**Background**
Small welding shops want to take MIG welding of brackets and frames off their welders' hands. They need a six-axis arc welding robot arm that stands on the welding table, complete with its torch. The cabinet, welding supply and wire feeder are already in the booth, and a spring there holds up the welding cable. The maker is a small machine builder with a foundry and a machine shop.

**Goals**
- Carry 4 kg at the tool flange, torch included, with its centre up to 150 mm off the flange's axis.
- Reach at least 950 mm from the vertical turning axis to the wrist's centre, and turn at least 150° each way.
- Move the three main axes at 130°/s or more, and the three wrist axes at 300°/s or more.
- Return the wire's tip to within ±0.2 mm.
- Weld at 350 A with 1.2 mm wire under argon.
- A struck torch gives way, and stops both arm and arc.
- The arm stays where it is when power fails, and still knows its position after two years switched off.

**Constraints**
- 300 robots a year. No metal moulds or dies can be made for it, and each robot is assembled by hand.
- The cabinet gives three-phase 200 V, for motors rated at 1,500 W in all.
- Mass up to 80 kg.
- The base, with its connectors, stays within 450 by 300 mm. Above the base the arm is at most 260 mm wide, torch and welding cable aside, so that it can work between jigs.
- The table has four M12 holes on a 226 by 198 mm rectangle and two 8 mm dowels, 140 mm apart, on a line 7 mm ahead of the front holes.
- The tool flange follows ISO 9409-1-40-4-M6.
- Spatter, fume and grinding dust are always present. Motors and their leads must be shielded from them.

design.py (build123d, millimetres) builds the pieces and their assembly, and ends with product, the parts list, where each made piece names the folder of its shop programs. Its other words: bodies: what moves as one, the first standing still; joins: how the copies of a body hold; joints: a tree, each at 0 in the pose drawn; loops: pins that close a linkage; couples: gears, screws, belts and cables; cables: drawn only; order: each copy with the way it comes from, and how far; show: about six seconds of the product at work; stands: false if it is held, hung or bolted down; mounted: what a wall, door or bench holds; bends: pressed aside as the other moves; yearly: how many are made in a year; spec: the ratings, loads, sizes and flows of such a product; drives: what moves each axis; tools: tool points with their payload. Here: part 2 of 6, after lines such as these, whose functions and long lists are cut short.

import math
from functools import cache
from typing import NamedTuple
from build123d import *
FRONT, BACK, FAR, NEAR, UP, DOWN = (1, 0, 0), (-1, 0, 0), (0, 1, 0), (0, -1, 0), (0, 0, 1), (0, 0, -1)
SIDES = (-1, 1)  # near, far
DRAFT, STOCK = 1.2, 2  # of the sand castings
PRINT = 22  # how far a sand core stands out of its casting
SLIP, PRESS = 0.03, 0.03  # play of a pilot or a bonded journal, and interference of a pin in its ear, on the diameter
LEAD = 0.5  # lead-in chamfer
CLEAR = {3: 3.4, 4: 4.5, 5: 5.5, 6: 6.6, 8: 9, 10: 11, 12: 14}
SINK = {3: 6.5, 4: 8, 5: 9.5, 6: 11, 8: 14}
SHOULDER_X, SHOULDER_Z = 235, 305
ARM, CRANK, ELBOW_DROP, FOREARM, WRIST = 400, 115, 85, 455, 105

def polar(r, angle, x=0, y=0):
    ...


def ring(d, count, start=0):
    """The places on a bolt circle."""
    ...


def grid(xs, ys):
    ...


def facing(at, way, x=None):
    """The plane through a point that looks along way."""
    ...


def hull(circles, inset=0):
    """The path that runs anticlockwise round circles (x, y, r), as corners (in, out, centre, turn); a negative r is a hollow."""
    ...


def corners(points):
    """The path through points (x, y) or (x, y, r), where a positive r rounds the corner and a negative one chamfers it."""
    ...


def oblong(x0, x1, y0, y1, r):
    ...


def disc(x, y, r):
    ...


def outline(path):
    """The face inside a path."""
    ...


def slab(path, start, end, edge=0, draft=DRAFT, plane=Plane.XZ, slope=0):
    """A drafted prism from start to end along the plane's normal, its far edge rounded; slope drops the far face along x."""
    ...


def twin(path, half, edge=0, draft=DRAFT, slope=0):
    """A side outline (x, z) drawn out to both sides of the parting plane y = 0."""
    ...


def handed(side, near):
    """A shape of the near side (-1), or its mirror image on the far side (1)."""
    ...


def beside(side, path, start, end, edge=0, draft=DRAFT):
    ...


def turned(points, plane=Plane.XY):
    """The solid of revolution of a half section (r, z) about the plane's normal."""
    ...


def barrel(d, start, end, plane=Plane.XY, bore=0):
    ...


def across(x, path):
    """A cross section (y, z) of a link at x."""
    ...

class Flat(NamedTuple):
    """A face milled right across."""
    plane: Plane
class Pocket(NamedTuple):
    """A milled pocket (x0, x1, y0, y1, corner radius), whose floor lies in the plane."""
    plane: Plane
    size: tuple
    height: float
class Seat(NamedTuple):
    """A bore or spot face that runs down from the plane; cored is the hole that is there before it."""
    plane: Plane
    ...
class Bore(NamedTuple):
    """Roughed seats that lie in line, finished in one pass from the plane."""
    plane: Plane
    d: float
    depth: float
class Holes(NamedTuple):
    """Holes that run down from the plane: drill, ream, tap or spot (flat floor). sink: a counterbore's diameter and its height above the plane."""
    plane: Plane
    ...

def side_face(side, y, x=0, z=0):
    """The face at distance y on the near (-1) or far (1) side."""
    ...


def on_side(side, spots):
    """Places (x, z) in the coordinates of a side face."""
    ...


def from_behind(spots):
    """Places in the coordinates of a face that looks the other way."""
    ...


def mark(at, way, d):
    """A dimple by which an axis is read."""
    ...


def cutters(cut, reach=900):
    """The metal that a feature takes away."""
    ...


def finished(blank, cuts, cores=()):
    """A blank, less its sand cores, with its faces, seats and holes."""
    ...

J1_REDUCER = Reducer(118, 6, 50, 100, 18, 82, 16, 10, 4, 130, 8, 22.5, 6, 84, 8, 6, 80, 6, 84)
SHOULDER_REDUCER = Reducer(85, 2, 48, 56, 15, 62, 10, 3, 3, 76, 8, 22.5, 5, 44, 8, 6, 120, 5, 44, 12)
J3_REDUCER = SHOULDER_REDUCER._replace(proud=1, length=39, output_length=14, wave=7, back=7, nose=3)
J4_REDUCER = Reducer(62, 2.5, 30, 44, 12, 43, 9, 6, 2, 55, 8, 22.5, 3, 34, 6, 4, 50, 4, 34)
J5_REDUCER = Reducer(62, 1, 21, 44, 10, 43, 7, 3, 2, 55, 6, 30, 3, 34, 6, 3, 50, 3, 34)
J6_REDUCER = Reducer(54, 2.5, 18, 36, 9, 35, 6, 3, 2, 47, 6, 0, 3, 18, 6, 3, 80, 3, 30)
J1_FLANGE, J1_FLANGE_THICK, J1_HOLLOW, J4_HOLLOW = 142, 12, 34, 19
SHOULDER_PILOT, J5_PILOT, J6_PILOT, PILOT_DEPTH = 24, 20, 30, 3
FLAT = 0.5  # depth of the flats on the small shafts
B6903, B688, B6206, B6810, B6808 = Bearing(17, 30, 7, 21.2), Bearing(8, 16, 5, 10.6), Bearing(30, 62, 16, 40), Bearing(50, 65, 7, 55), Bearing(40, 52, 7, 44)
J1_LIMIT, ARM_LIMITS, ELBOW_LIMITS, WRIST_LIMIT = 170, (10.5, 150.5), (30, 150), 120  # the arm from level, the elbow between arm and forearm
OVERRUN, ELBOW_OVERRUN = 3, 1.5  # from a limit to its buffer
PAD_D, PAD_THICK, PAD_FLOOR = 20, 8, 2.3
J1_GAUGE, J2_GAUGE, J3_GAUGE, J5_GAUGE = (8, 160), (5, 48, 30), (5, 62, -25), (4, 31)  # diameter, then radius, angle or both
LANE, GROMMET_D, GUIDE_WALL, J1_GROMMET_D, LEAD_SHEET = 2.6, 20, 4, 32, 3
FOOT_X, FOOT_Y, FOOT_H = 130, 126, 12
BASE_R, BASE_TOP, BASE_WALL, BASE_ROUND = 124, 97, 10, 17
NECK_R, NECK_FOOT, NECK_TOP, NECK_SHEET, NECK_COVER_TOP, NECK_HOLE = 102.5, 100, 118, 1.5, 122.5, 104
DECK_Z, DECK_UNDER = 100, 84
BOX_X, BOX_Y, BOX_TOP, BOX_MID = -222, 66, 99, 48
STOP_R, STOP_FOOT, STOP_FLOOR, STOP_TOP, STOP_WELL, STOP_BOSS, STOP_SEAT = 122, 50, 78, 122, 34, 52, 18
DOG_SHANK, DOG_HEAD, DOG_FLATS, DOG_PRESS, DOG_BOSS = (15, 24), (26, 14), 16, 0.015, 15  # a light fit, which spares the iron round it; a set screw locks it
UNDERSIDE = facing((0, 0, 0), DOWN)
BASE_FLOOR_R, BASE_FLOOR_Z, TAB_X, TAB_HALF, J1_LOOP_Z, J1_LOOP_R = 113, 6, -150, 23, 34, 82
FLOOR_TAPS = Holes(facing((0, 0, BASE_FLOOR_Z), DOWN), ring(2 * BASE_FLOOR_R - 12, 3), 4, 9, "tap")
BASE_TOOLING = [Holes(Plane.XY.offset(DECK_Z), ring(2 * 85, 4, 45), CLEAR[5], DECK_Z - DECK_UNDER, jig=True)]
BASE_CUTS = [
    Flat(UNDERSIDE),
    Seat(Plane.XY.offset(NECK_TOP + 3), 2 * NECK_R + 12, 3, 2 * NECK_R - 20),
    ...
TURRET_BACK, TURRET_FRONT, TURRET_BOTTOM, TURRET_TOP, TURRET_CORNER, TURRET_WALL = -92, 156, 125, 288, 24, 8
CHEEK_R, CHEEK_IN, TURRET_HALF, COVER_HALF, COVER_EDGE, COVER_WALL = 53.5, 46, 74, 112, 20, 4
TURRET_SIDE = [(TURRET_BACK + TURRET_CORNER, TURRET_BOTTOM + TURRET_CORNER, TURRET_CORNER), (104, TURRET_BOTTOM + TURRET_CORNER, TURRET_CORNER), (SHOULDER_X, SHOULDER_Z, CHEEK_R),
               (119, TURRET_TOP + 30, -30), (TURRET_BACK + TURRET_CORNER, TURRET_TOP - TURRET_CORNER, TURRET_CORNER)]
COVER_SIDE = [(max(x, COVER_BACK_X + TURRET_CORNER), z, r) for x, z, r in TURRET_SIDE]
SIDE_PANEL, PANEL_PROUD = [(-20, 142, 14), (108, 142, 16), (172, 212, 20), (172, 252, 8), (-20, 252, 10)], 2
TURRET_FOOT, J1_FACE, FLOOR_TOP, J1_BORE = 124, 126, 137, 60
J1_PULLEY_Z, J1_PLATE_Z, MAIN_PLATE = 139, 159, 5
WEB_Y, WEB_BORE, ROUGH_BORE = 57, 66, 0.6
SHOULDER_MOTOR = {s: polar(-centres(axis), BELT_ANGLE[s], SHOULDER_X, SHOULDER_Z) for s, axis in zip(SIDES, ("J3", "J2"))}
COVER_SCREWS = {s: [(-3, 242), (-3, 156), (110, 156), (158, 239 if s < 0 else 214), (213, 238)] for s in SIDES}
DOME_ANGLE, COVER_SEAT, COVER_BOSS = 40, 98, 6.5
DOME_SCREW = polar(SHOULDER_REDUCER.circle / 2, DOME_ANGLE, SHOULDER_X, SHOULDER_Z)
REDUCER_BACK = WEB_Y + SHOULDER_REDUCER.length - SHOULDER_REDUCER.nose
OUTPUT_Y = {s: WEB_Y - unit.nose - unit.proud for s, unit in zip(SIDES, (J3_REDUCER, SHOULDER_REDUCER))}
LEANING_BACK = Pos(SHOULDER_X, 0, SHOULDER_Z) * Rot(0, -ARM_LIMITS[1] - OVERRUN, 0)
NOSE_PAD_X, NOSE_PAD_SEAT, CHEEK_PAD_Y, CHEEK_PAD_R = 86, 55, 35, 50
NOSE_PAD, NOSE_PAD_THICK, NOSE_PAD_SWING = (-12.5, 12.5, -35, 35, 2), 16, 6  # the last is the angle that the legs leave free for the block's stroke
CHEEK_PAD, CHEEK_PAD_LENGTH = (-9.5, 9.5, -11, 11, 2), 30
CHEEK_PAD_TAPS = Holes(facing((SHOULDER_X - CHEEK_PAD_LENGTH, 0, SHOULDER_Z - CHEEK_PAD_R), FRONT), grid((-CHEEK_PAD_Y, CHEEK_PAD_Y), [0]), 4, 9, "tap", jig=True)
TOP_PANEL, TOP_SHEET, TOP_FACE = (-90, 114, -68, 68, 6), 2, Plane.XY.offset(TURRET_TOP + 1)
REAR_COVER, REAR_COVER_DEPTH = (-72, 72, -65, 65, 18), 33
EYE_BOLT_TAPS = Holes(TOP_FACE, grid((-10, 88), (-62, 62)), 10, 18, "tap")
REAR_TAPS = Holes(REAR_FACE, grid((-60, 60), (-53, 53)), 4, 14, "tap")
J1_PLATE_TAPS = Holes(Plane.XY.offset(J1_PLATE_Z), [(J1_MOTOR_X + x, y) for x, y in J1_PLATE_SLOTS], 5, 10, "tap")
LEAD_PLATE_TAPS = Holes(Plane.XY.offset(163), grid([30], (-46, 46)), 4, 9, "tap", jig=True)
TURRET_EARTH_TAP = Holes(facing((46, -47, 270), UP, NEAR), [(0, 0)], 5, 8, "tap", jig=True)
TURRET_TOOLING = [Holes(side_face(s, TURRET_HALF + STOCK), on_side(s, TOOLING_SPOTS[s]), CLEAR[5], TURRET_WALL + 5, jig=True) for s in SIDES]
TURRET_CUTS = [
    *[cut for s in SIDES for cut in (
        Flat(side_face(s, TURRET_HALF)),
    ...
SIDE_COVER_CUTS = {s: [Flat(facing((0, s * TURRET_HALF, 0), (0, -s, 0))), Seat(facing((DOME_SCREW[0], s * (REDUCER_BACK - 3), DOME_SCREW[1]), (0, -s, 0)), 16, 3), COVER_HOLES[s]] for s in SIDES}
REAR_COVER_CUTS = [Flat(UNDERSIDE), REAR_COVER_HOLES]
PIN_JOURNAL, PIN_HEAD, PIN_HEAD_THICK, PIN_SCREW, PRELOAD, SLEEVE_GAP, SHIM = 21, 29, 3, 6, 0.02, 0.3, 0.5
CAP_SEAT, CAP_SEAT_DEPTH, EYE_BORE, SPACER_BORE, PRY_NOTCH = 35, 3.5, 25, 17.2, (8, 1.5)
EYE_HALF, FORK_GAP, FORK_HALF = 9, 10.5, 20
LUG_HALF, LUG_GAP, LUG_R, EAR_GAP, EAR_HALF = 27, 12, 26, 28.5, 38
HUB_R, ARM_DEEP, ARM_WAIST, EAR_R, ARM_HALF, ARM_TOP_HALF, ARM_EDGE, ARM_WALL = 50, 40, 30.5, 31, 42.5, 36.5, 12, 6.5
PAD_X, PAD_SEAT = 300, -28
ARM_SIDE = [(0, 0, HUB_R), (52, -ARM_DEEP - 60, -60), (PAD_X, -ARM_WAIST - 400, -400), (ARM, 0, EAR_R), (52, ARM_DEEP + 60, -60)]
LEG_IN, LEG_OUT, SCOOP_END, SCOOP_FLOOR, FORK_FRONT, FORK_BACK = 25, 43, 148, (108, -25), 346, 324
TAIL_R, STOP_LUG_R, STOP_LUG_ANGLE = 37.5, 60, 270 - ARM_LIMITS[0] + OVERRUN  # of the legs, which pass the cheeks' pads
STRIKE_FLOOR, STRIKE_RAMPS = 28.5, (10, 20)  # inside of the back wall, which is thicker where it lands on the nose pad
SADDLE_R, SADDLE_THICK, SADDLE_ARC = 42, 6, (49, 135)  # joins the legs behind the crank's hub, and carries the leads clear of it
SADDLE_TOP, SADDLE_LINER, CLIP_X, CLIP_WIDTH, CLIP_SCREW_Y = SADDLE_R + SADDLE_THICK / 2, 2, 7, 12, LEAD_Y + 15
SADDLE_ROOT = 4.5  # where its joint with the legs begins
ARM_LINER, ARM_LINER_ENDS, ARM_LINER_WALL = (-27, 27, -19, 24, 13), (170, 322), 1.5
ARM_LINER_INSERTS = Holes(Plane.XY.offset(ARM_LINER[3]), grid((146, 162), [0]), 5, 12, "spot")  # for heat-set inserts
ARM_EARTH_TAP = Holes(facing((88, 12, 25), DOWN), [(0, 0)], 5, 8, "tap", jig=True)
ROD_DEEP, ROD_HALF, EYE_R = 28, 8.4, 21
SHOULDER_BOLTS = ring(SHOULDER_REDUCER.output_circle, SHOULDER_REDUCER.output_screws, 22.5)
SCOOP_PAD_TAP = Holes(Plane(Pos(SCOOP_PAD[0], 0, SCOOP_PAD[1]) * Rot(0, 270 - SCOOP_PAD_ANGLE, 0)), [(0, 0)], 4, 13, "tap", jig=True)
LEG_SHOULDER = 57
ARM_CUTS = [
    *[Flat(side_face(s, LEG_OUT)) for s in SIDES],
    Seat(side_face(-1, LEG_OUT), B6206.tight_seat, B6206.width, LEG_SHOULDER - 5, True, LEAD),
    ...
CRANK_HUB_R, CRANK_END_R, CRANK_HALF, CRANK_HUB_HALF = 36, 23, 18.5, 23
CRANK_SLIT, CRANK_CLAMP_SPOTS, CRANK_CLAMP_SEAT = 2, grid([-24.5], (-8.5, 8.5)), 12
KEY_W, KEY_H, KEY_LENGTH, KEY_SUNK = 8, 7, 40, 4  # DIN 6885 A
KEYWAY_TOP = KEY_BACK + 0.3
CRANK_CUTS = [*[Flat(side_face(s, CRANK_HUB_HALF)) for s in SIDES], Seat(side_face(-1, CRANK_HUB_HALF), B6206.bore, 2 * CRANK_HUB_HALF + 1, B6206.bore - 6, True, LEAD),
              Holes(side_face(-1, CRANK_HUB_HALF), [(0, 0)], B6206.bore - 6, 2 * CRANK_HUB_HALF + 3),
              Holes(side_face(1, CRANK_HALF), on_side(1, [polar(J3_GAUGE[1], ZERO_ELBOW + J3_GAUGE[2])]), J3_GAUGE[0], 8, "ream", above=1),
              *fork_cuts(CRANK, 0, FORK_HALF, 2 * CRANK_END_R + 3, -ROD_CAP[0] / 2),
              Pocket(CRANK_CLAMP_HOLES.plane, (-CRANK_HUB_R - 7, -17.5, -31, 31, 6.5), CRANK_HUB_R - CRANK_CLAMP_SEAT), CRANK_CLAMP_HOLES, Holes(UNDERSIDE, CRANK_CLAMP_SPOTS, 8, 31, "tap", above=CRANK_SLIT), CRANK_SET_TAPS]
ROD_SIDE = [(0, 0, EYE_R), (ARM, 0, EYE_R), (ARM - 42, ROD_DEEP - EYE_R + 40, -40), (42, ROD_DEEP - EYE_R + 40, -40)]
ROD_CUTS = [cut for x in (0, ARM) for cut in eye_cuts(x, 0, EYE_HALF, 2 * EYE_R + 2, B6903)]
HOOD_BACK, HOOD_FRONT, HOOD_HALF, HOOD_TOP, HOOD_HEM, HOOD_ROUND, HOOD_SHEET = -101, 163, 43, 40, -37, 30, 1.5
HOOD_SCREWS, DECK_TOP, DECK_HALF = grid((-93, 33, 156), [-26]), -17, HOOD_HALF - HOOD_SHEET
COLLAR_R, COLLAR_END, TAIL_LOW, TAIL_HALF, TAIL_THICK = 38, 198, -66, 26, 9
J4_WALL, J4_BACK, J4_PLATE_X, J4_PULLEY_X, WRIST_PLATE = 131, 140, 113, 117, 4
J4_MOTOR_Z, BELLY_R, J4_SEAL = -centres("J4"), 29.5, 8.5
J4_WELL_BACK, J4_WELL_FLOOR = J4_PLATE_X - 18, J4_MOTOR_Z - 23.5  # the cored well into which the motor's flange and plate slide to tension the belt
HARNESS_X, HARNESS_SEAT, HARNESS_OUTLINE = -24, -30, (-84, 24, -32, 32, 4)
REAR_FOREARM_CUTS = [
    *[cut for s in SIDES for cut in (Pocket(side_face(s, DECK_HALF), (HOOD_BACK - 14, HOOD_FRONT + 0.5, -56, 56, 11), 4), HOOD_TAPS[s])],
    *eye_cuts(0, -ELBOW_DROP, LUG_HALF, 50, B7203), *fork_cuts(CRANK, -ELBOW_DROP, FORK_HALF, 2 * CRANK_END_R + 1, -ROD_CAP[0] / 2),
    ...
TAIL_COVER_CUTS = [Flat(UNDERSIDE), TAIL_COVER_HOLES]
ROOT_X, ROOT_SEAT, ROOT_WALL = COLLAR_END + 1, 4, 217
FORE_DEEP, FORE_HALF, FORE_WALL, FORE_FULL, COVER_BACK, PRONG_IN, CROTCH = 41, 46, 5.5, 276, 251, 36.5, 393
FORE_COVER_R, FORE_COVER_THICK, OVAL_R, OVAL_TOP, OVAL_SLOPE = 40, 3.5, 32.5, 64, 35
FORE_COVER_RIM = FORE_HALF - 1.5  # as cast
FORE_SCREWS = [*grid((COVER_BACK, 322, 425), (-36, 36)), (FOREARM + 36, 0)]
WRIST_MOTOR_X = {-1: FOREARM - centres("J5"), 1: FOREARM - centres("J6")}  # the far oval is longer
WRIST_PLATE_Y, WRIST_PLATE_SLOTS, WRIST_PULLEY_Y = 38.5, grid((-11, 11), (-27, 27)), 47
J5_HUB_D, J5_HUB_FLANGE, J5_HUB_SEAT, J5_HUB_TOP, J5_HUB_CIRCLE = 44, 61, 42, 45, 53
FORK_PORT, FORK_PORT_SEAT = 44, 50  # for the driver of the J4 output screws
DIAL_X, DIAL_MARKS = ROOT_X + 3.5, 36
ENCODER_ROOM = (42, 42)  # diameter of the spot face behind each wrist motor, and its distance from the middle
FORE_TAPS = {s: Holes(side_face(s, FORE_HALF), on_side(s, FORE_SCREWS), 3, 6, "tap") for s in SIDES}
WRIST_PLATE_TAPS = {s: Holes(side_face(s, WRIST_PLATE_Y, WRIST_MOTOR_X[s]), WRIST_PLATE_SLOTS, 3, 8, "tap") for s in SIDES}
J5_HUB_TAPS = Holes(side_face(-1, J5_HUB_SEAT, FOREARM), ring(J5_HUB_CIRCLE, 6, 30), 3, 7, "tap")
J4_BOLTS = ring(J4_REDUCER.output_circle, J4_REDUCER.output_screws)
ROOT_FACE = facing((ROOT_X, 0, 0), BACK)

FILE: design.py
FRONT_FOREARM_CUTS = [
    *[cut for s in SIDES for cut in (
        Flat(side_face(s, FORE_HALF)), FORE_TAPS[s],
        Pocket(side_face(s, WRIST_PLATE_Y, WRIST_MOTOR_X[s]), (-25, 25, -32.5, 32.5, 5.5), FORE_HALF - WRIST_PLATE_Y), WRIST_PLATE_TAPS[s],
        Holes(side_face(s, 4 - ENCODER_ROOM[1], WRIST_MOTOR_X[s]), [(0, 0)], ENCODER_ROOM[0], 4, "spot"))],
    Seat(side_face(-1, FORE_HALF, FOREARM), J5_HUB_FLANGE + 1, FORE_HALF - J5_HUB_SEAT, 39),
    Seat(side_face(-1, J5_HUB_SEAT, FOREARM), J5_HUB_D - ROUGH_BORE, 7, 39, lead=0.6), J5_HUB_TAPS,
    Bore(side_face(1, 1 - PRONG_IN, FOREARM), J5_HUB_D, J5_HUB_SEAT - PRONG_IN + 2),
    Holes(side_face(1, FORE_HALF, FOREARM), on_side(1, [(0, J5_GAUGE[1])]), J5_GAUGE[0], FORE_HALF - PRONG_IN + 1, "ream"),
    Seat(side_face(1, FORE_HALF, FOREARM), B6808.tight_seat, 1 + B6808.width, 39, True, LEAD),
    Seat(side_face(1, FORE_HALF - 1 - B6808.width, FOREARM), B6808.d - 4, 3, 39),
    Flat(ROOT_FACE), Seat(ROOT_FACE, B6810.bore, ROOT_SEAT, fit=True, lead=LEAD),
    Holes(ROOT_FACE.offset(-ROOT_SEAT), [(0, 0)], GROMMET_D, ROOT_WALL - ROOT_X), Holes(ROOT_FACE.offset(-ROOT_SEAT), J4_BOLTS, CLEAR[4], ROOT_WALL - ROOT_X),
    Holes(ROOT_FACE.offset(-ROOT_SEAT), from_behind(J4_REDUCER.dowels()), J4_REDUCER.dowel, 8, "ream"),
    Holes(Plane.YZ.offset(CROTCH + 2), [(0, 0)], FORK_PORT_SEAT, 2, "spot"), Holes(Plane.YZ.offset(CROTCH), [(0, 0)], FORK_PORT, FORE_WALL + 2, "spot"),
    Holes(Plane.YZ.offset(ROOT_WALL + 1), [(0, 0)], 43, 1 + STOCK, "spot"),
    *[mark((DIAL_X, *polar(COLLAR_R, a)), (0, *polar(1, a)), 4 if a == 90 else 2.5) for a in range(0, 360, 360 // DIAL_MARKS)]]
FORE_COVER_HOLES = {s: Holes(side_face(s, FORE_HALF + 3), on_side(s, FORE_SCREWS), CLEAR[3], 4, sink=(SINK[3], 3)) for s in SIDES}
FORE_COVER_CUTS = {s: [Flat(facing((0, s * FORE_HALF, 0), (0, -s, 0))), FORE_COVER_HOLES[s]] for s in SIDES}

# ---------------------------------------------------------------- wrist
BARREL_R, BARREL_HALF, NOSE_D, NOSE_BACK, NOSE_BAND, NOSE_END = 37, 35, 59, 40, 48, 70
J5_FACE, GEAR_ROOM, TRUNNION_PILOT, NOSE_PILOT, TRUNNION_CIRCLE, NOSE_CIRCLE = 34, 44, 22, 22, 29, 40
J5_BACK = J5_FACE - J5_REDUCER.proud - J5_REDUCER.length
MITRE_TEETH, MITRE_BACK, MITRE_TOE, MITRE_BORE, MITRE_HUB, MITRE_SCREW_AT = 20, 20, 7, 6, 16, 16.5  # module 1
COLLAR_D, INNER_BEARING = 10.4, MITRE_BACK + 2
J6_FACE = NOSE_END + J6_REDUCER.length + J6_REDUCER.proud
J5_BACK_TAPS = Holes(side_face(-1, J5_BACK), J5_REDUCER.bolts(), J5_REDUCER.screw, 9, "tap")
TRUNNION_TAPS = Holes(side_face(1, BARREL_HALF), ring(TRUNNION_CIRCLE, 4, 45), 3, 8, "tap")
NOSE_TAPS = Holes(Plane.YZ.offset(NOSE_BACK), ring(NOSE_CIRCLE, 6, 30), 3, 6, "tap")
GREASE_TAP = Holes(facing((-BARREL_R, 10, 0), BACK), [(0, 0)], 6, BARREL_R - GEAR_ROOM / 2 + 2, "tap", above=1, jig=True)  # fills the mitre gears' room
WRIST_CUTS = [
    *[Flat(side_face(s, BARREL_HALF)) for s in SIDES],
    Seat(side_face(-1, BARREL_HALF), J5_REDUCER.d, BARREL_HALF - J5_BACK, GEAR_ROOM - 2, True, LEAD), J5_BACK_TAPS,
    Holes(side_face(-1, -INNER_BEARING), [(0, 0)], TRUNNION_PILOT, BARREL_HALF - INNER_BEARING + 3, "ream", above=3), TRUNNION_TAPS,
    Flat(NOSE_TAPS.plane), Seat(NOSE_TAPS.plane, NOSE_PILOT, NOSE_BACK - 15, fit=True, lead=LEAD), NOSE_TAPS,
    Holes(side_face(1, BARREL_HALF), on_side(1, [(0, J5_GAUGE[1])]), J5_GAUGE[0], 7, "ream"), GREASE_TAP]
# Tool flange to ISO 9409-1-40-4-M6; its own screws are sunk below the floor of the recess.
FLANGE_D, FLANGE_REGISTER, FLANGE_RECESS, FLANGE_CIRCLE, FLANGE_DOWEL, REGISTER_LENGTH, RECESS_DEPTH = 55, 50, 25, 40, 6, 8, 6
FLANGE_GRIP = 5

# ---------------------------------------------------------------- torch
MOUNT_END, MOUNT_ARM, MOUNT_HALF, MOUNT_STEP = 125, 44, 21, 101
BRACKET_HALF, BRACKET_FACE, INSULATOR, TORCH_Z = 15, 100, 6, 148
BRACKET_SIDE = [(MOUNT_STEP, MOUNT_ARM - STOCK, 4.5), (MOUNT_END, MOUNT_ARM - STOCK, 4.5), (MOUNT_END, 62, 22), (150, 80, 40), (246, 80, 8), (246, BRACKET_FACE + STOCK, 4.5), (133, BRACKET_FACE + STOCK, 30), (MOUNT_STEP, 70, 30)]
SENSOR_TOP, SENSOR_BOTTOM, SENSOR_HALF, SENSOR_OUT, SENSOR_COLLAR = 170, 234, 25, 184, 241
SENSOR_BOLTS = grid((180, 201, 222), [0])
# Three bushes insulate the sensor's screws, and enter the sensor as its dowels.
BUSH_D, BUSH_CUP, BUSH_CUP_BORE, BUSH_FLOOR, BUSH_RIM, BUSH_SEAT, BUSH_BORE, BUSH_IN = 8, 16, 11, 4, 13, 91, 5.3, 3
INSULATOR_HOLE = BUSH_D + 0.2
CABLE_CLAMP, NECK_CLAMP, CLAMP_HALF, CLAMP_IN, CLAMP_OUT = (132, 160, 143), (270, 338, 295, 326), 16, -22, 17  # top, bottom, pinch screws; the neck's own comes from behind
PINCH_Z, SLIT, NECK_SET_Z = -14, 1.6, 330
# Each clamp grips one shank, and is bolted and dowelled to an insulating flange of the sensor; a pin in the neck's clamp keys the neck.
CLAMP_BOLTS, CLAMP_DOWELS, CLAMP_GRIP, PLUG_SET_Z = grid((-10.5, 10.5), [9]), [(0, 12.5), (-12, -2)], 18, 138
# The cable clamp takes the cable's drag by a foot, with four M5 screws in the steel inserts of its flange and two dowels; a cross slit frees its far jaw from the foot.
CABLE_FOOT, CABLE_FOOT_THICK, CABLE_BOLTS, CABLE_DOWELS = (-CLAMP_HALF, CLAMP_HALF, -32, 27, 4), 8, grid((-10.5, 10.5), (-26.5, 21.5)), grid((-11, 11), [9])
CROSS_SLIT_Z = CABLE_CLAMP[1] - CABLE_FOOT_THICK - LEAD
TORCH_DOWEL, NECK_KEY_Z, NECK_KEY_FLOOR = 4, 277, 6.3
NECK_D, NECK_WALL, NECK_START, NECK_BEND_AT, NECK_BEND_R, NECK_BEND, NECK_RUN, SHEATH_D = 16, 3, NECK_CLAMP[0], 345, 100, 42, 112, 18
NOZZLE_D, NOZZLE_LENGTH, NOZZLE_THREAD, NOZZLE_LAP, SLEEVE_D, SLEEVE_LENGTH = 23, 82, 20, 25, 22, 66
BRACKET_FOOT, FOOT_MIDDLE, FOOT_PITCH = facing((0, 0, MOUNT_ARM), DOWN), (MOUNT_STEP + MOUNT_END) / 2, 7.5
BRACKET_HOLES = Holes(Plane.XY.offset(MOUNT_ARM + 18), grid([FOOT_MIDDLE], (-FOOT_PITCH, FOOT_PITCH)), CLEAR[6], 21, sink=(SINK[6], 32))
BRACKET_DOWELS = Holes(BRACKET_FOOT, grid((FOOT_MIDDLE - FOOT_PITCH, FOOT_MIDDLE + FOOT_PITCH), [0]), TORCH_DOWEL, 8.5, "ream")
SENSOR_HOLES = Holes(facing((0, 0, BUSH_SEAT), DOWN), SENSOR_BOLTS, BUSH_D, BRACKET_FACE - BUSH_SEAT + 3, "ream", sink=(BUSH_CUP + 0.5, 12))
BRACKET_CUTS = [Flat(BRACKET_FOOT), Flat(Plane.XY.offset(BRACKET_FACE)), BRACKET_HOLES, BRACKET_DOWELS, SENSOR_HOLES]


# ---------------------------------------------------------------- castings: each gives its pattern and its sand cores
def core_print(path, plane):
    """What a core stands on, under the parting plane."""
    return slab(path, 0, PRINT, 0, 3, plane).mirror(plane)


def drafted_ends(start, end):
    """Trims a link to its length at the parting, with draft on both end faces."""
    return twin(oblong(start, end, -150, 150, 0), 90)


@cache
def base_casting():
    lean = math.tan(math.radians(2))
    inner, neck_in, neck_out, bore = BASE_R - BASE_WALL, NECK_R - 8, NECK_R + STOCK + 0.5, J1_REDUCER.d / 2 - 3
    deck = DECK_Z + STOCK
    with BuildPart() as body:
        add(turned([(0, -STOCK), (BASE_R + 2, -STOCK), (BASE_R, BASE_TOP, BASE_ROUND), (neck_out, BASE_TOP, 2), (neck_out - 0.7, NECK_TOP + STOCK), (neck_in, NECK_TOP + STOCK),
                    (neck_in - 1, DECK_Z - 2, 4), (J1_FLANGE / 2 + 7, DECK_Z - 2, 3), (J1_FLANGE / 2 + 2, deck), (0, deck)]))
        add(slab(oblong(-FOOT_X, FOOT_X, -FOOT_Y - 1, FOOT_Y + 1, 14), -STOCK, FOOT_H, 2, 2, Plane.XY))
        add(slab(oblong(BOX_X - 4.5, -NECK_R - 4, -BOX_Y - 1, BOX_Y + 1, 12), -STOCK, BOX_TOP, 7, 1.3, Plane.XY))
        add(slab(oblong(-BASE_R - 10, -NECK_R + 18, -BOX_Y + 0.5, BOX_Y - 0.5, 12), -STOCK, BASE_TOP - 1, 5, 1.1, Plane.XY))
    with BuildPart() as room:
        add(turned([(0, -STOCK), (inner + 2, -STOCK), (inner + 2 - lean * DECK_UNDER, BASE_TOP - BASE_WALL, 12), (J1_FLANGE / 2 + 10, BASE_TOP - BASE_WALL, 4), (J1_FLANGE / 2 + 4, DECK_UNDER, 4), (bore, DECK_UNDER),
                    (bore - 1, deck + PRINT), (0, deck + PRINT)]))
        add(slab(oblong(BOX_X + BASE_WALL - 1, -J1_FLANGE / 2 - 10, BASE_WALL - BOX_Y - 1, BOX_Y + 1 - BASE_WALL, 8), -STOCK, DECK_UNDER + 1, 5, 1.5, Plane.XY))
        add(slab(disc(-STOP_R, 0, STOP_BOSS / 2), -BASE_TOP, -STOP_FOOT, 5, 2, UNDERSIDE), mode=Mode.SUBTRACT)
        for x, y in FLOOR_TAPS.spots:
            add(slab(hull([(x, y, 7), (1.1 * x, 1.1 * y, 8)]), BASE_FLOOR_Z - STOCK, BASE_FLOOR_Z + 15, 3, 2, Plane.XY), mode=Mode.SUBTRACT)
        add(core_print(disc(0, 0, inner + 3), Plane.XY.offset(-STOCK)))
        add(core_print(oblong(BOX_X + BASE_WALL - 2, 0, BASE_WALL - BOX_Y - 2, BOX_Y + 2 - BASE_WALL, 8), Plane.XY.offset(-STOCK)))
    return body.part, [room.part]


def cheek_gap(grow):
    """The room between the cheeks, ahead of the turret's front wall."""
    reach = CHEEK_R + PRINT
    return corners([(TURRET_FRONT - grow, TURRET_BOTTOM + 8, 10), (SHOULDER_X + reach, SHOULDER_Z - 40, 20), (SHOULDER_X + reach, SHOULDER_Z + reach, 30), (TOP_PANEL[1] + 8, SHOULDER_Z + reach, 10),
                    (TOP_PANEL[1] + 8, TURRET_TOP - 0.5 - grow, 7), (TURRET_FRONT - grow, TURRET_TOP - 0.5 - grow, 14 - grow)])


@cache
def turret_casting():
    side_in = TURRET_HALF - TURRET_WALL - 1
    shoulder = side_face(-1, 0, SHOULDER_X, SHOULDER_Z)
    (x0, _, z0), (x1, _, z1) = ((LEANING_BACK * Pos(NOSE_PAD_X + x, 0, NOSE_PAD_SEAT)).position for x in (NOSE_PAD[0] - 8, NOSE_PAD[1] + 3.5))
    pad_boss = twin(corners([(x0, z0, 2), (x1, z1, 2), (x1, TURRET_TOP - 7, 2), (x0, TURRET_TOP - 7, 2)]), NOSE_PAD[3] + 2, 1.5, 0)  # seats the nose pad
    with BuildPart() as body:
        add(twin(hull(TURRET_SIDE), TURRET_HALF + STOCK))
        add(pad_boss)
        add(twin(corners([(TURRET_BACK - 4.5, 143, 4), (TURRET_BACK + 20, 143, 4), (TOP_PANEL[1] + 1, TURRET_TOP - 16, 4), (TOP_PANEL[1] + 1, TURRET_TOP + 4, 4), (TURRET_BACK - 4.5, TURRET_TOP + 4, 4)]), REAR_COVER[1] + 0.5, 2))
        add(twin(oblong(-62, 66, TURRET_FOOT - 3, FLOOR_TOP, 4), 60, 2))
        add(twin(corners([(50, TURRET_FOOT - 2.5, 4), (STOP_R + DOG_BOSS, TURRET_FOOT - 2.5, 4), (STOP_R + DOG_BOSS, 153, 2), (STOP_R - 10, 136, 4), (50, 130, 3.5)]), 16, 1.5))
    with BuildPart() as room:
        add(twin(hull(TURRET_SIDE, TURRET_WALL), side_in, 6))
        add(twin(cheek_gap(TURRET_WALL), CHEEK_IN + TURRET_WALL, 5, 0), mode=Mode.SUBTRACT)
        add(barrel(2 * CHEEK_R - 1, -TURRET_HALF, TURRET_HALF, shoulder), mode=Mode.SUBTRACT)
        add(slab(disc(0, 0, 54), TURRET_BOTTOM, FLOOR_TOP, 3, 5, Plane.XY), mode=Mode.SUBTRACT)
        add(slab(disc(STOP_R, 0, 17), TURRET_BOTTOM, TURRET_FOOT + DOG_SHANK[1] + 1, 4, 3, Plane.XY), mode=Mode.SUBTRACT)
        for x, y in J1_PLATE_TAPS.spots:
            add(slab(disc(x, y, 9), TURRET_BOTTOM, J1_PLATE_Z + STOCK, 0, 1, Plane.XY), mode=Mode.SUBTRACT)
        for x, y in LEAD_PLATE_TAPS.spots:
            add(slab(disc(x, y, 7), TURRET_BOTTOM, LEAD_PLATE_TAPS.plane.origin.Z, 0, 1, Plane.XY), mode=Mode.SUBTRACT)
        for s in SIDES:
            for x, z in COVER_SCREWS[s][:3]:
                add(beside(-s, disc(x, z, 9), -TURRET_HALF, 15 - TURRET_HALF, 3, 8), mode=Mode.SUBTRACT)
        for s in SIDES:
            x, z = SHOULDER_MOTOR[s]
            add(beside(s, oblong(x - 35, x + 35, z - 33, z + 43, 8), side_in - 8, TURRET_HALF + PRINT, 0, 1.1))
        add(twin(oblong(TOP_PANEL[0] + 5.5, TOP_PANEL[1] - 14, TURRET_TOP - 24, TURRET_TOP + PRINT, 8), 55, 4))
        x, y, z = TURRET_EARTH_TAP.plane.origin
        add(slab(oblong(x - 8, x + 8, z - 12.5, z + STOCK, 3), -y - 8, TURRET_HALF - 2, 0, 0), mode=Mode.SUBTRACT)
        for x, y in EYE_BOLT_TAPS.spots:
            add(slab(disc(x, -y, 11), -TURRET_TOP - 4, 25 - TURRET_TOP, 4, 0, facing((0, 0, 0), DOWN)), mode=Mode.SUBTRACT)
        add(twin(oblong(TURRET_BACK - PRINT, TURRET_BACK + 19, 151, 273, 8), 52, 6))
        add(turned([(0, TURRET_BOTTOM - PRINT - 2), (J1_BORE / 2 - 3, TURRET_BOTTOM - PRINT), (J1_BORE / 2 - 3, FLOOR_TOP + 2), (0, FLOOR_TOP + 2)]))
    with BuildPart() as gap:
        add(slab(cheek_gap(0), 0, CHEEK_IN, 4))
        seat = SHOULDER_REDUCER.d / 2 - STOCK
        add(turned([(0, CHEEK_IN - 1), (WEB_BORE / 2 - 3, CHEEK_IN - 1), (WEB_BORE / 2 - 3, WEB_Y + STOCK), (seat, WEB_Y + STOCK, 2), (seat - 1, TURRET_HALF + PRINT), (0, TURRET_HALF + PRINT)], shoulder))
        mirror(about=Plane.XZ)
        add(pad_boss, mode=Mode.SUBTRACT)
        x, _, z = CHEEK_PAD_TAPS.plane.origin
        add([beside(s, oblong(x - 26, x, z + CHEEK_PAD[2] - 1, z + CHEEK_PAD[3] + 1, 1), CHEEK_PAD_Y - 10, CHEEK_IN + 1, 0, 0) for s in SIDES], mode=Mode.SUBTRACT)
    return body.part, [room.part, gap.part]


@cache
def side_cover_casting(side):
    rim, inside = TURRET_HALF - STOCK, COVER_HALF - COVER_WALL
    inset = rim * math.tan(math.radians(DRAFT))
    with BuildPart() as body:
        add(slab(hull(COVER_SIDE, inset), rim, COVER_HALF, COVER_EDGE))
        add(slab(corners(SIDE_PANEL), COVER_HALF - 3, COVER_HALF + PANEL_PROUD, 0.8, 5))
    with BuildPart() as room:
        add(slab(hull(COVER_SIDE, inset + COVER_WALL), rim, inside, COVER_EDGE - COVER_WALL, 1.5))
        for (x, z), start in [*((spot, rim) for spot in COVER_SCREWS[side]), (DOME_SCREW, REDUCER_BACK - STOCK)]:
            add(turned([(0, start), (COVER_BOSS - 0.5, start), (COVER_BOSS + 0.8, inside + 1), (0, inside + 1)], side_face(-1, 0, x, z)), mode=Mode.SUBTRACT)
        add(core_print(hull(COVER_SIDE, inset + 1), Plane.XZ.offset(rim)))
    return handed(side, body.part), [handed(side, room.part)]


@cache
def rear_cover_casting():
    x0, x1, y0, y1, r = REAR_COVER
    inside = oblong(x0 + COVER_WALL, x1 - COVER_WALL, y0 + COVER_WALL, y1 - COVER_WALL, r - COVER_WALL)
    with BuildPart() as room:
        add(slab(inside, -STOCK, REAR_COVER_DEPTH - COVER_WALL, 7, 2, Plane.XY))
        for x, y in REAR_TAPS.spots:
            add(slab(hull([(x, y, COVER_BOSS), (x + math.copysign(7, x), y + math.copysign(7, y), COVER_BOSS)]), -STOCK, REAR_COVER_DEPTH, 0, -1.5, Plane.XY), mode=Mode.SUBTRACT)
        add(core_print(oblong(x0 + 1, x1 - 1, y0 + 1, y1 - 1, r), Plane.XY.offset(-STOCK)))
    return slab(oblong(*REAR_COVER), -STOCK, REAR_COVER_DEPTH, 11, 2, Plane.XY), [room.part]

def tail_relief(side):
    """What a leg's tail lacks, from its stop lug to where the arm has pressed the nose pad home."""
    last, out = 270 - ARM_LIMITS[1] - OVERRUN - NOSE_PAD_SWING, HUB_R + 15
    end = polar(TAIL_R, last)
    path = [(polar(TAIL_R, STOP_LUG_ANGLE), end, (0, 0), -1), *corners([polar(42, last - 90, *end), (0, out), (-out, out), (-out, -out), polar(out, STOP_LUG_ANGLE)])]
    return beside(side, path, LEG_IN - 3, LEG_OUT + 2 * STOCK, 0, -DRAFT)


@cache
def lower_arm_casting():
    slope, out = (ARM_HALF - ARM_TOP_HALF) / ARM, HUB_R + PRINT
    scoop_end, relief = (SCOOP_END + 3 * PRINT, -ARM_DEEP - PRINT), [tail_relief(s) for s in SIDES]
    lug = corners([polar(30, STOP_LUG_ANGLE - 8), polar(STOP_LUG_R, STOP_LUG_ANGLE - 8), (*polar(STOP_LUG_R + 0.5, STOP_LUG_ANGLE + 10), 12), polar(40, STOP_LUG_ANGLE + 45)])
    with BuildPart() as body:
        add(twin(hull(ARM_SIDE), ARM_HALF, ARM_EDGE, slope=slope))
        add(twin(disc(0, 0, 38), LEG_OUT + STOCK, 0, 2))
        add(twin(disc(ARM, 0, EAR_R - 1), EAR_HALF + STOCK, 1))
        add([beside(s, lug, LEG_IN - 2, ARM_HALF - 0.5, 2) for s in SIDES])
        add(relief, mode=Mode.SUBTRACT)
    with BuildPart() as saddle:
        with BuildSketch(Plane.XZ):
            SlotArc(Edge.make_circle(SADDLE_R, start_angle=SADDLE_ARC[0], end_angle=SADDLE_ARC[1]), SADDLE_THICK)
            add(outline(corners([(0, SADDLE_R), (CLIP_X + CLIP_WIDTH / 2 + 4, SADDLE_R - 4), (CLIP_X + CLIP_WIDTH / 2 + 3, SADDLE_TOP, 2), (0, SADDLE_TOP)])))
        extrude(amount=LEG_IN + 1, both=True)
        add([*relief, *[beside(s, oblong(-HUB_R, SADDLE_ROOT, 0, HUB_R, 0), LEG_IN - 3, LEG_IN + 2, 0, 0) for s in SIDES]], mode=Mode.SUBTRACT)
    with BuildPart() as room:
        add(twin(corners([(54, ARM_WALL - ARM_DEEP, 10), (FORK_FRONT + 8, ARM_WALL - ARM_WAIST + 2, 10), (FORK_FRONT + 8, EAR_R + 1 - ARM_WALL, 10), (54, ARM_DEEP - ARM_WALL, 10)]), ARM_HALF - ARM_WALL, 6, slope=slope))
        add(twin(corners([(SCOOP_FLOOR[0] - 8, -HUB_R, 3), (SCOOP_END + 46, -HUB_R + 4, 3), (SCOOP_FLOOR[0] - 8, SCOOP_FLOOR[1] + 10, 3)]), ARM_HALF, 0, 0), mode=Mode.SUBTRACT)
        low, high, wall = NOSE_PAD_X + NOSE_PAD[0], NOSE_PAD_X + NOSE_PAD[1], ARM_DEEP - ARM_WALL
        add(twin(corners([(low - STRIKE_RAMPS[0], wall), (low, STRIKE_FLOOR, 10), (high, STRIKE_FLOOR, 10), (high + STRIKE_RAMPS[1], wall)]), ARM_HALF, 0, 0), mode=Mode.SUBTRACT)
        add(slab(disc(PAD_X, 0, 14), -ARM_DEEP + 6, PAD_SEAT + 8, 3, 15, Plane.XY), mode=Mode.SUBTRACT)
        add(beside(1, disc(*polar(*J3_GAUGE[1:]), 8), LEG_IN - 4, ARM_HALF, 0, 0), mode=Mode.SUBTRACT)
        add(slab(hull([(x, y, 5.5) for x, y in ARM_LINER_INSERTS.spots]), ARM_LINER[3], ARM_DEEP - 4, 0, -3, Plane.XY), mode=Mode.SUBTRACT)
        add(turned([(0, STOCK), (8, STOCK), (8.5, -11), (0, -11)], ARM_EARTH_TAP.plane), mode=Mode.SUBTRACT)
        add(twin(corners([(-out, -out, 20), (scoop_end[0], -out, 4), (*scoop_end, 4), (*SCOOP_FLOOR, 6), (96, 0, 10), (62, 22, 10), (62, out, 10), (-out, out, 20)]), LEG_IN, 3))
        add(twin(corners([(FORK_FRONT, -EAR_R - PRINT, 8), (ARM + EAR_R + PRINT, -EAR_R - PRINT, 20), (ARM + EAR_R + PRINT, EAR_R + PRINT, 20), (FORK_BACK, EAR_R + PRINT, 8), (FORK_BACK, 10, 10), (FORK_FRONT, -10, 10)]), EAR_GAP, 4))
        add(slab(disc(0, 0, LEG_SHOULDER / 2 - STOCK), LEG_IN - 1, LEG_OUT + PRINT))
        add([saddle.part, barrel(PAD_D + 1, -8, 0, SCOOP_PAD_TAP.plane)], mode=Mode.SUBTRACT)
    return body.part, [room.part]


@cache
def crank_casting():
    out = CRANK_END_R + PRINT
    with BuildPart() as body:
        add(twin(hull([(0, 0, CRANK_HUB_R), (CRANK, 0, CRANK_END_R)]), CRANK_HALF, 4))
        add(twin(disc(0, 0, CRANK_HUB_R - 6), CRANK_HUB_HALF + STOCK, 0, 3))
        add(twin(disc(CRANK, 0, CRANK_END_R - 0.5), FORK_HALF + STOCK))
    fork = twin(corners([(CRANK - 27, -out, 5), (CRANK + out, -out, 15), (CRANK + out, out + 8, 15), (12, out + 8, 3), (CRANK - 27, -4, 14)]), FORK_GAP, 3)
    return body.part, [fork]


@cache
def rod_casting():
    with BuildPart() as body:
        add(twin(hull(ROD_SIDE), ROD_HALF, 3.5, 2))
        for x in (0, ARM):
            add(twin(disc(x, 0, EYE_R - 1), EYE_HALF + STOCK, 0, 2))
    return body.part, []


def hood_section(inset=0, hem=6):
    half, r = HOOD_HALF - inset, HOOD_ROUND - inset
    return corners([(-half, HOOD_HEM, hem), (0, HOOD_HEM - 1, 30), (half, HOOD_HEM, hem), (half, HOOD_TOP - inset - 0.4, r), (0, HOOD_TOP - inset + 0.4, 30), (-half, HOOD_TOP - inset - 0.4, r)])


def link_section(half, deep, r, low=None):
    """A rounded section, crowned at top and bottom so that it draws sideways."""
    rise = half * math.tan(math.radians(DRAFT))
    return corners([(-half, rise - deep, low or r), (0, -deep, 5), (half, rise - deep, low or r), (half, deep - rise, r), (0, deep, 5), (-half, deep - rise, r)])


@cache
def rear_forearm_casting():
    elbow, pivot, back, wall = (0, -ELBOW_DROP), (CRANK, -ELBOW_DROP), HOOD_BACK - 2 * STOCK, 4.5
    motor = Plane.YZ.shift_origin((0, 0, J4_MOTOR_Z))
    with BuildPart() as body:
        add(twin(oblong(back, HOOD_FRONT + 3, HOOD_HEM - 1.5, DECK_TOP + 4, 3), DECK_HALF + STOCK - 0.7, 1))
        extrude(across(back + 0.5, hood_section(HOOD_SHEET + 1)), HOOD_FRONT + 2 - back)
        loft([across(HOOD_FRONT + 1, link_section(HOOD_HALF, HOOD_TOP, HOOD_ROUND, 9)), across(HOOD_FRONT + 7, link_section(HOOD_HALF - 0.3, HOOD_TOP - 0.2, HOOD_ROUND, 13)),
              across(HOOD_FRONT + 14, link_section(COLLAR_R + 2, COLLAR_R + 0.6, 33, 27)), across(HOOD_FRONT + 21, link_section(COLLAR_R - 0.3, COLLAR_R - 0.3, 36.5))])
        add(turned([(0, HOOD_FRONT + 10), (COLLAR_R, HOOD_FRONT + 10), (COLLAR_R, COLLAR_END + 2 * STOCK), (0, COLLAR_END + 2 * STOCK)], Plane.YZ))
        add(twin(hull([(back + 8.3, TAIL_LOW + 8, 8), (*elbow, LUG_R), (72, -46, 8), (60, -30, 6), (back + 6.3, -30, 6)]), TAIL_HALF, 4))
        add(twin(disc(*elbow, 22), LUG_HALF + STOCK))
        add(turned([(0, 4), (BELLY_R - 8, 5), (BELLY_R, 26, 20), (BELLY_R, J4_WALL, 20), (BELLY_R - 14, J4_WALL + 22), (0, J4_WALL + 23)], motor) & Solid.make_box(400, 100, 40, Plane((-100, -50, J4_MOTOR_Z - 37))))
        add(twin(hull([(J4_WELL_BACK + 2, -40, 12), (J4_WELL_BACK + 8, J4_WELL_FLOOR + 7.5, 12), (J4_WALL + 8, J4_WELL_FLOOR + 7.5, 12), (HOOD_FRONT + 8, -26, 12)]), TAIL_HALF + 0.5, 10))
        add(twin(hull([(90, -36, 6), (*pivot, CRANK_END_R - 0.5), (COLLAR_END - 12, -27, 6)]), CRANK_HALF, 3))
        add(twin(disc(*pivot, CRANK_END_R - 1), FORK_HALF + STOCK))
        add(drafted_ends(HOOD_BACK - STOCK - 0.8, COLLAR_END + STOCK + 0.8), mode=Mode.INTERSECT)
    with BuildPart() as room:
        add(twin(oblong(HOOD_BACK + 12, J4_WALL, DECK_TOP, HOOD_TOP + PRINT, 4), DECK_HALF + 8, 2))
        add(twin(oblong(HOOD_BACK + 14, J4_WALL - 0.3, HOOD_HEM + 5, DECK_TOP + 6, 4), DECK_HALF - 7, 3))
        add(twin(hull([(HOOD_BACK + 20, TAIL_LOW + 10.5, 6), (-30, -ELBOW_DROP + 14, 6), (20, -ELBOW_DROP + 28, 6), (52, -46, 6), (52, -28, 6), (HOOD_BACK + 20, -28, 6)]), TAIL_HALF - wall, 3))
        add(twin(disc(*elbow, LUG_R - 1), TAIL_HALF, 0, 0), mode=Mode.SUBTRACT)
        add(turned([(0, 20), (BELLY_R - wall, 26, 6), (BELLY_R - wall, J4_WALL - 0.6, 8), (0, J4_WALL - 0.6)], motor))
        add(twin(oblong(J4_WELL_BACK, J4_PLATE_X + 9, J4_WELL_FLOOR, 0, 7), 21.7, 6))
        for s in SIDES:
            add(Solid.make_box(J4_WALL + 2 - J4_PLATE_X + STOCK, 15, 34, Plane((J4_PLATE_X - STOCK, s * 30.5 - 7.5, HOOD_HEM))), mode=Mode.SUBTRACT)
            add(beside(s, oblong(HARNESS_X - 6, HARNESS_X + 6, HARNESS_SEAT - 15, HARNESS_SEAT + STOCK, 3), 16.5, 28, 0, 0), mode=Mode.SUBTRACT)
        add(turned([(0, J4_WALL - 2), (21, J4_WALL - 2), (21, J4_BACK + STOCK), (J4_REDUCER.d / 2 - STOCK, J4_BACK + STOCK, 2), (J4_REDUCER.d / 2 - STOCK, COLLAR_END + PRINT), (0, COLLAR_END + PRINT + 6)], Plane.YZ))
        add(twin(oblong(HOOD_BACK - PRINT, HOOD_BACK + 18, -28, 12, 8), 33.5, 4))
        add(twin(corners([(-44, -ELBOW_DROP - 45, 8), (34, -ELBOW_DROP - 45, 8), (34, -ELBOW_DROP + 14, 8), (18, -ELBOW_DROP + 34, 6), (-44, -ELBOW_DROP + 34, 6)]), LUG_GAP, 3))
    fork = twin(corners([(52, -ELBOW_DROP - 45, 8), (COLLAR_END - 14, -ELBOW_DROP - 45, 8), (COLLAR_END - 14, -44, 4), (J4_WALL + 26, -44, 10), (J4_WALL - 2, -ELBOW_DROP + EYE_R + 1.2, 20), (72, -ELBOW_DROP + EYE_R + 1.2, 8)]), FORK_GAP, 2)
    return body.part, [room.part, fork]


def tail_outline():
    half = HOOD_HALF
    return corners([(-TAIL_HALF, TAIL_LOW + 1, 10), (TAIL_HALF, TAIL_LOW + 1, 10), (TAIL_HALF + 2, HOOD_HEM - 3, 4), (half, HOOD_HEM, 8), (half, HOOD_TOP, HOOD_ROUND), (-half, HOOD_TOP, HOOD_ROUND), (-half, HOOD_HEM, 8), (-TAIL_HALF - 2, HOOD_HEM - 3, 4)])


@cache
def tail_cover_casting():
    with BuildPart() as room:
        add(slab(oblong(-32, 32, -30, 12, 10), -STOCK, TAIL_THICK - 4.5, 3, 5, Plane.XY))
        add(core_print(oblong(-34, 34, -32, 14, 10), Plane.XY.offset(-STOCK)))
    return slab(tail_outline(), -STOCK, TAIL_THICK, 6.5, 2, Plane.XY), [room.part]


@cache
def front_forearm_casting():
    half, inner = FORE_HALF + STOCK, FORE_DEEP - FORE_WALL
    full = link_section(half, FORE_DEEP, 3)
    with BuildPart() as body:
        add(turned([(0, ROOT_X - STOCK - 1), (COLLAR_R, ROOT_X - STOCK), (COLLAR_R, ROOT_X + 7, 1), (COLLAR_R - 3, ROOT_X + 10), (0, ROOT_X + 10)], Plane.YZ))
        loft([across(ROOT_X + 7, link_section(COLLAR_R - 1.5, COLLAR_R - 1.5, 35.5)), across(ROOT_X + 26, link_section(COLLAR_R + 2.5, COLLAR_R + 0.7, 27)), across(ROOT_X + 45, link_section(half - 3, FORE_DEEP - 0.8, 14)),
              across(FORE_FULL - 15, link_section(half - 0.6, FORE_DEEP - 0.1, 5.5)), across(FORE_FULL, full)])
        extrude(across(FORE_FULL, full), FOREARM - FORE_FULL)
        revolve(across(FOREARM, full).split(Plane.XY), Axis((FOREARM, 0, 0), FAR), 180)
        add(twin(hull([(COVER_BACK, 0, FORE_COVER_R + 0.2), (FORE_FULL + 8, 0, FORE_COVER_R - 0.3)]), half + 0.3, 0, 1.05))
    with BuildPart() as room:
        loft([across(ROOT_WALL, link_section(25, 25, 23)), across(ROOT_X + 45, link_section(34, inner - 2, 15)), across(FORE_FULL, link_section(FORE_HALF - 5.5, inner, 10))], ruled=True)
        extrude(across(FORE_FULL, link_section(FORE_HALF - 5.5, inner, 10)), CROTCH - FORE_WALL - FORE_FULL)
        for s in SIDES:
            x = WRIST_MOTOR_X[s]
            add(beside(s, oblong(x - 26, x + 27, -FORE_DEEP, FORE_DEEP, 3), WRIST_PLATE_Y - 7, half, 0, 0), mode=Mode.SUBTRACT)
        for s in SIDES:
            x = WRIST_MOTOR_X[s]
            add(beside(s, oblong(x - 30, x + 22.5, -22.5, 22.5, 6), 24, half + PRINT, 0, 1.1))
            add(beside(s, oblong(COVER_BACK - 20, COVER_BACK + (46 if s < 0 else 14), -22, 22, 14), 20, half + PRINT, 0, 1.1))
            add(beside(s, disc(FOREARM, 0, 20), PRONG_IN - 1, half + PRINT))
        add(barrel(FORK_PORT - 2 * STOCK, CROTCH - FORE_WALL - 1, CROTCH + 2, Plane.YZ))
        out = FORE_DEEP + PRINT
        add(twin(oblong(CROTCH, FOREARM + out, -out, out, 12), PRONG_IN, 5))
    return body.part, [room.part]


@cache
def forearm_cover_casting(side):
    oval, top = [(WRIST_MOTOR_X[side], 0, OVAL_R), (FOREARM, 0, OVAL_R)], FORE_HALF + FORE_COVER_THICK
    lean, rim = math.tan(math.radians(OVAL_SLOPE)), FORE_COVER_RIM
    with BuildPart() as body:
        add(slab(hull([(COVER_BACK, 0, FORE_COVER_R), (FOREARM, 0, FORE_COVER_R)]), rim, top, 1.2, 3))
        add(slab(hull(oval, -lean), top - 1, OVAL_TOP, 6, OVAL_SLOPE))
    with BuildPart() as room:
        add(slab(hull(oval, 4.2 - lean * (top - rim)), rim, OVAL_TOP - FORE_COVER_THICK, 3, OVAL_SLOPE))
        add(core_print(hull(oval, -2), Plane.XZ.offset(rim)))
    return handed(side, body.part), [handed(side, room.part)]


@cache
def wrist_body_casting():
    with BuildPart() as body:
        add(twin(disc(0, 0, BARREL_R + 0.4), BARREL_HALF + STOCK, 1))
        add(turned([(0, 0), (NOSE_D / 2, 0), (NOSE_D / 2, NOSE_BACK + 2 * STOCK), (0, NOSE_BACK + 2 * STOCK)], Plane.YZ))
        add(drafted_ends(-2 * BARREL_R, NOSE_BACK + STOCK + 0.6), mode=Mode.INTERSECT)
    seat = J5_REDUCER.d / 2 - STOCK
    room = turned([(0, -INNER_BEARING), (GEAR_ROOM / 2, -INNER_BEARING, 5), (GEAR_ROOM / 2, J5_BACK + STOCK), (seat, J5_BACK + STOCK, 2), (seat - 1, BARREL_HALF + PRINT + 10), (0, BARREL_HALF + PRINT + 10)], Plane.XZ)
    return body.part, [room]


@cache
def torch_bracket_casting():
    return twin(corners(BRACKET_SIDE), BRACKET_HALF, 3.5, 1.5), []


def cast(casting, cuts):
    pattern, cores = casting
    return finished(pattern, cuts, cores)


def make_base():
    return cast(base_casting(), BASE_TOOLING + BASE_CUTS)


def make_turret():
    return cast(turret_casting(), TURRET_TOOLING + TURRET_CUTS)


def make_near_side_cover():
    return cast(side_cover_casting(-1), SIDE_COVER_CUTS[-1])


def make_far_side_cover():
    return cast(side_cover_casting(1), SIDE_COVER_CUTS[1])


def make_rear_cover():
    return cast(rear_cover_casting(), REAR_COVER_CUTS)


def make_lower_arm():
    return cast(lower_arm_casting(), ARM_CUTS)


def make_crank():
    with BuildPart() as part:
        add(cast(crank_casting(), CRANK_CUTS))
        with Locations((0, 0, -KEYWAY_TOP)):
            Box(KEY_W, 2 * CRANK_HUB_HALF, KEY_H, align=(Align.CENTER, Align.CENTER, Align.MIN), mode=Mode.SUBTRACT)
        Box(CRANK_HUB_R + 1, 2 * CRANK_HUB_HALF, CRANK_SLIT, align=(Align.MAX, Align.CENTER, Align.CENTER), mode=Mode.SUBTRACT)
    return part.part


def make_rod():
    return cast(rod_casting(), ROD_CUTS)


def make_rear_forearm():
    return cast(rear_forearm_casting(), REAR_FOREARM_CUTS)


def make_tail_cover():
    return cast(tail_cover_casting(), TAIL_COVER_CUTS)


def make_front_forearm():
    return cast(front_forearm_casting(), FRONT_FOREARM_CUTS)


def make_near_forearm_cover():
    return cast(forearm_cover_casting(-1), FORE_COVER_CUTS[-1])


def make_far_forearm_cover():
    return cast(forearm_cover_casting(1), FORE_COVER_CUTS[1])


def make_wrist_body():
    return cast(wrist_body_casting(), WRIST_CUTS)


def make_torch_bracket():
    return cast(torch_bracket_casting(), BRACKET_CUTS)


# ---------------------------------------------------------------- turned pieces: half sections (r, z) unless they are outside
def shaft(section, cuts=()):
    """A turned piece with its holes, flats and keyways."""
    with BuildPart() as part:
        revolve(Plane.XZ * outline(corners(section)), Axis.Z)
        for cut in cuts:
            add(cutters(cut), mode=Mode.SUBTRACT)
    return part.part


def flat_on(d, start, end):
    """A flat on a shaft's +x side."""
    return Pocket(facing((d / 2 - FLAT, 0, 0), FRONT, UP), (start, end, -8, 8, 4.5), 2 * FLAT)


def slip(d):
    """Radius of a pilot that slips into a bore of diameter d."""
    return (d - SLIP) / 2


def level(z):
    return Plane.XY.offset(z)


PILOT_LENGTH = PILOT_DEPTH - 0.5
# The crank shaft is a g6 fit in the shoulder bearing and has no shoulder against it, so the two shoulder reducers don't load each other along their axis.
CRANK_FLANGE_R, SHOULDER_BEARING_Z, CRANK_JOURNAL = 30, OUTPUT_Y[-1] - LEG_OUT, (B6206.bore - 0.015) / 2
CRANK_FLANGE, CRANK_SHAFT_END = SHOULDER_BEARING_Z - 1, OUTPUT_Y[-1] + CRANK_HUB_HALF
CRANK_SHAFT = [(0, -PILOT_LENGTH), (slip(SHOULDER_PILOT), -PILOT_LENGTH, -LEAD), (slip(SHOULDER_PILOT), 0), (CRANK_FLANGE_R, 0, -LEAD), (CRANK_FLANGE_R, CRANK_FLANGE, -LEAD),
               (CRANK_JOURNAL, CRANK_FLANGE, 0.8), (CRANK_JOURNAL, CRANK_SHAFT_END, -1), (0, CRANK_SHAFT_END)]
CRANK_SHAFT_HOLES = [Holes(level(3), SHOULDER_BOLTS, CLEAR[6], 4, sink=(SINK[6], CRANK_FLANGE - 2)), Holes(UNDERSIDE, from_behind(J3_REDUCER.dowels()), J3_REDUCER.dowel, CRANK_FLANGE + 1, "ream", jig=True)]
CRANK_KEYWAY = Pocket(facing((B6206.bore / 2 - KEY_SUNK, 0, OUTPUT_Y[-1]), FRONT, UP), (-KEY_LENGTH / 2, CRANK_HUB_HALF + KEY_W / 2 + 1, -KEY_W / 2, KEY_W / 2, KEY_W / 2), KEY_SUNK)
JOURNAL, TIGHT_JOURNAL = FORK_HALF - CAP_SEAT_DEPTH - EYE_HALF, (PIN_JOURNAL + PRESS) / 2
SLEEVE_FLOOR, SLEEVE_TOP, COUNTERSINK = 1.6, -PIN_HEAD_THICK - SLEEVE_GAP, 13.5  # ISO 10642 M6


def pin_end(eye_half):
    return 2 * (JOURNAL + eye_half) - SLEEVE_FLOOR - 0.4
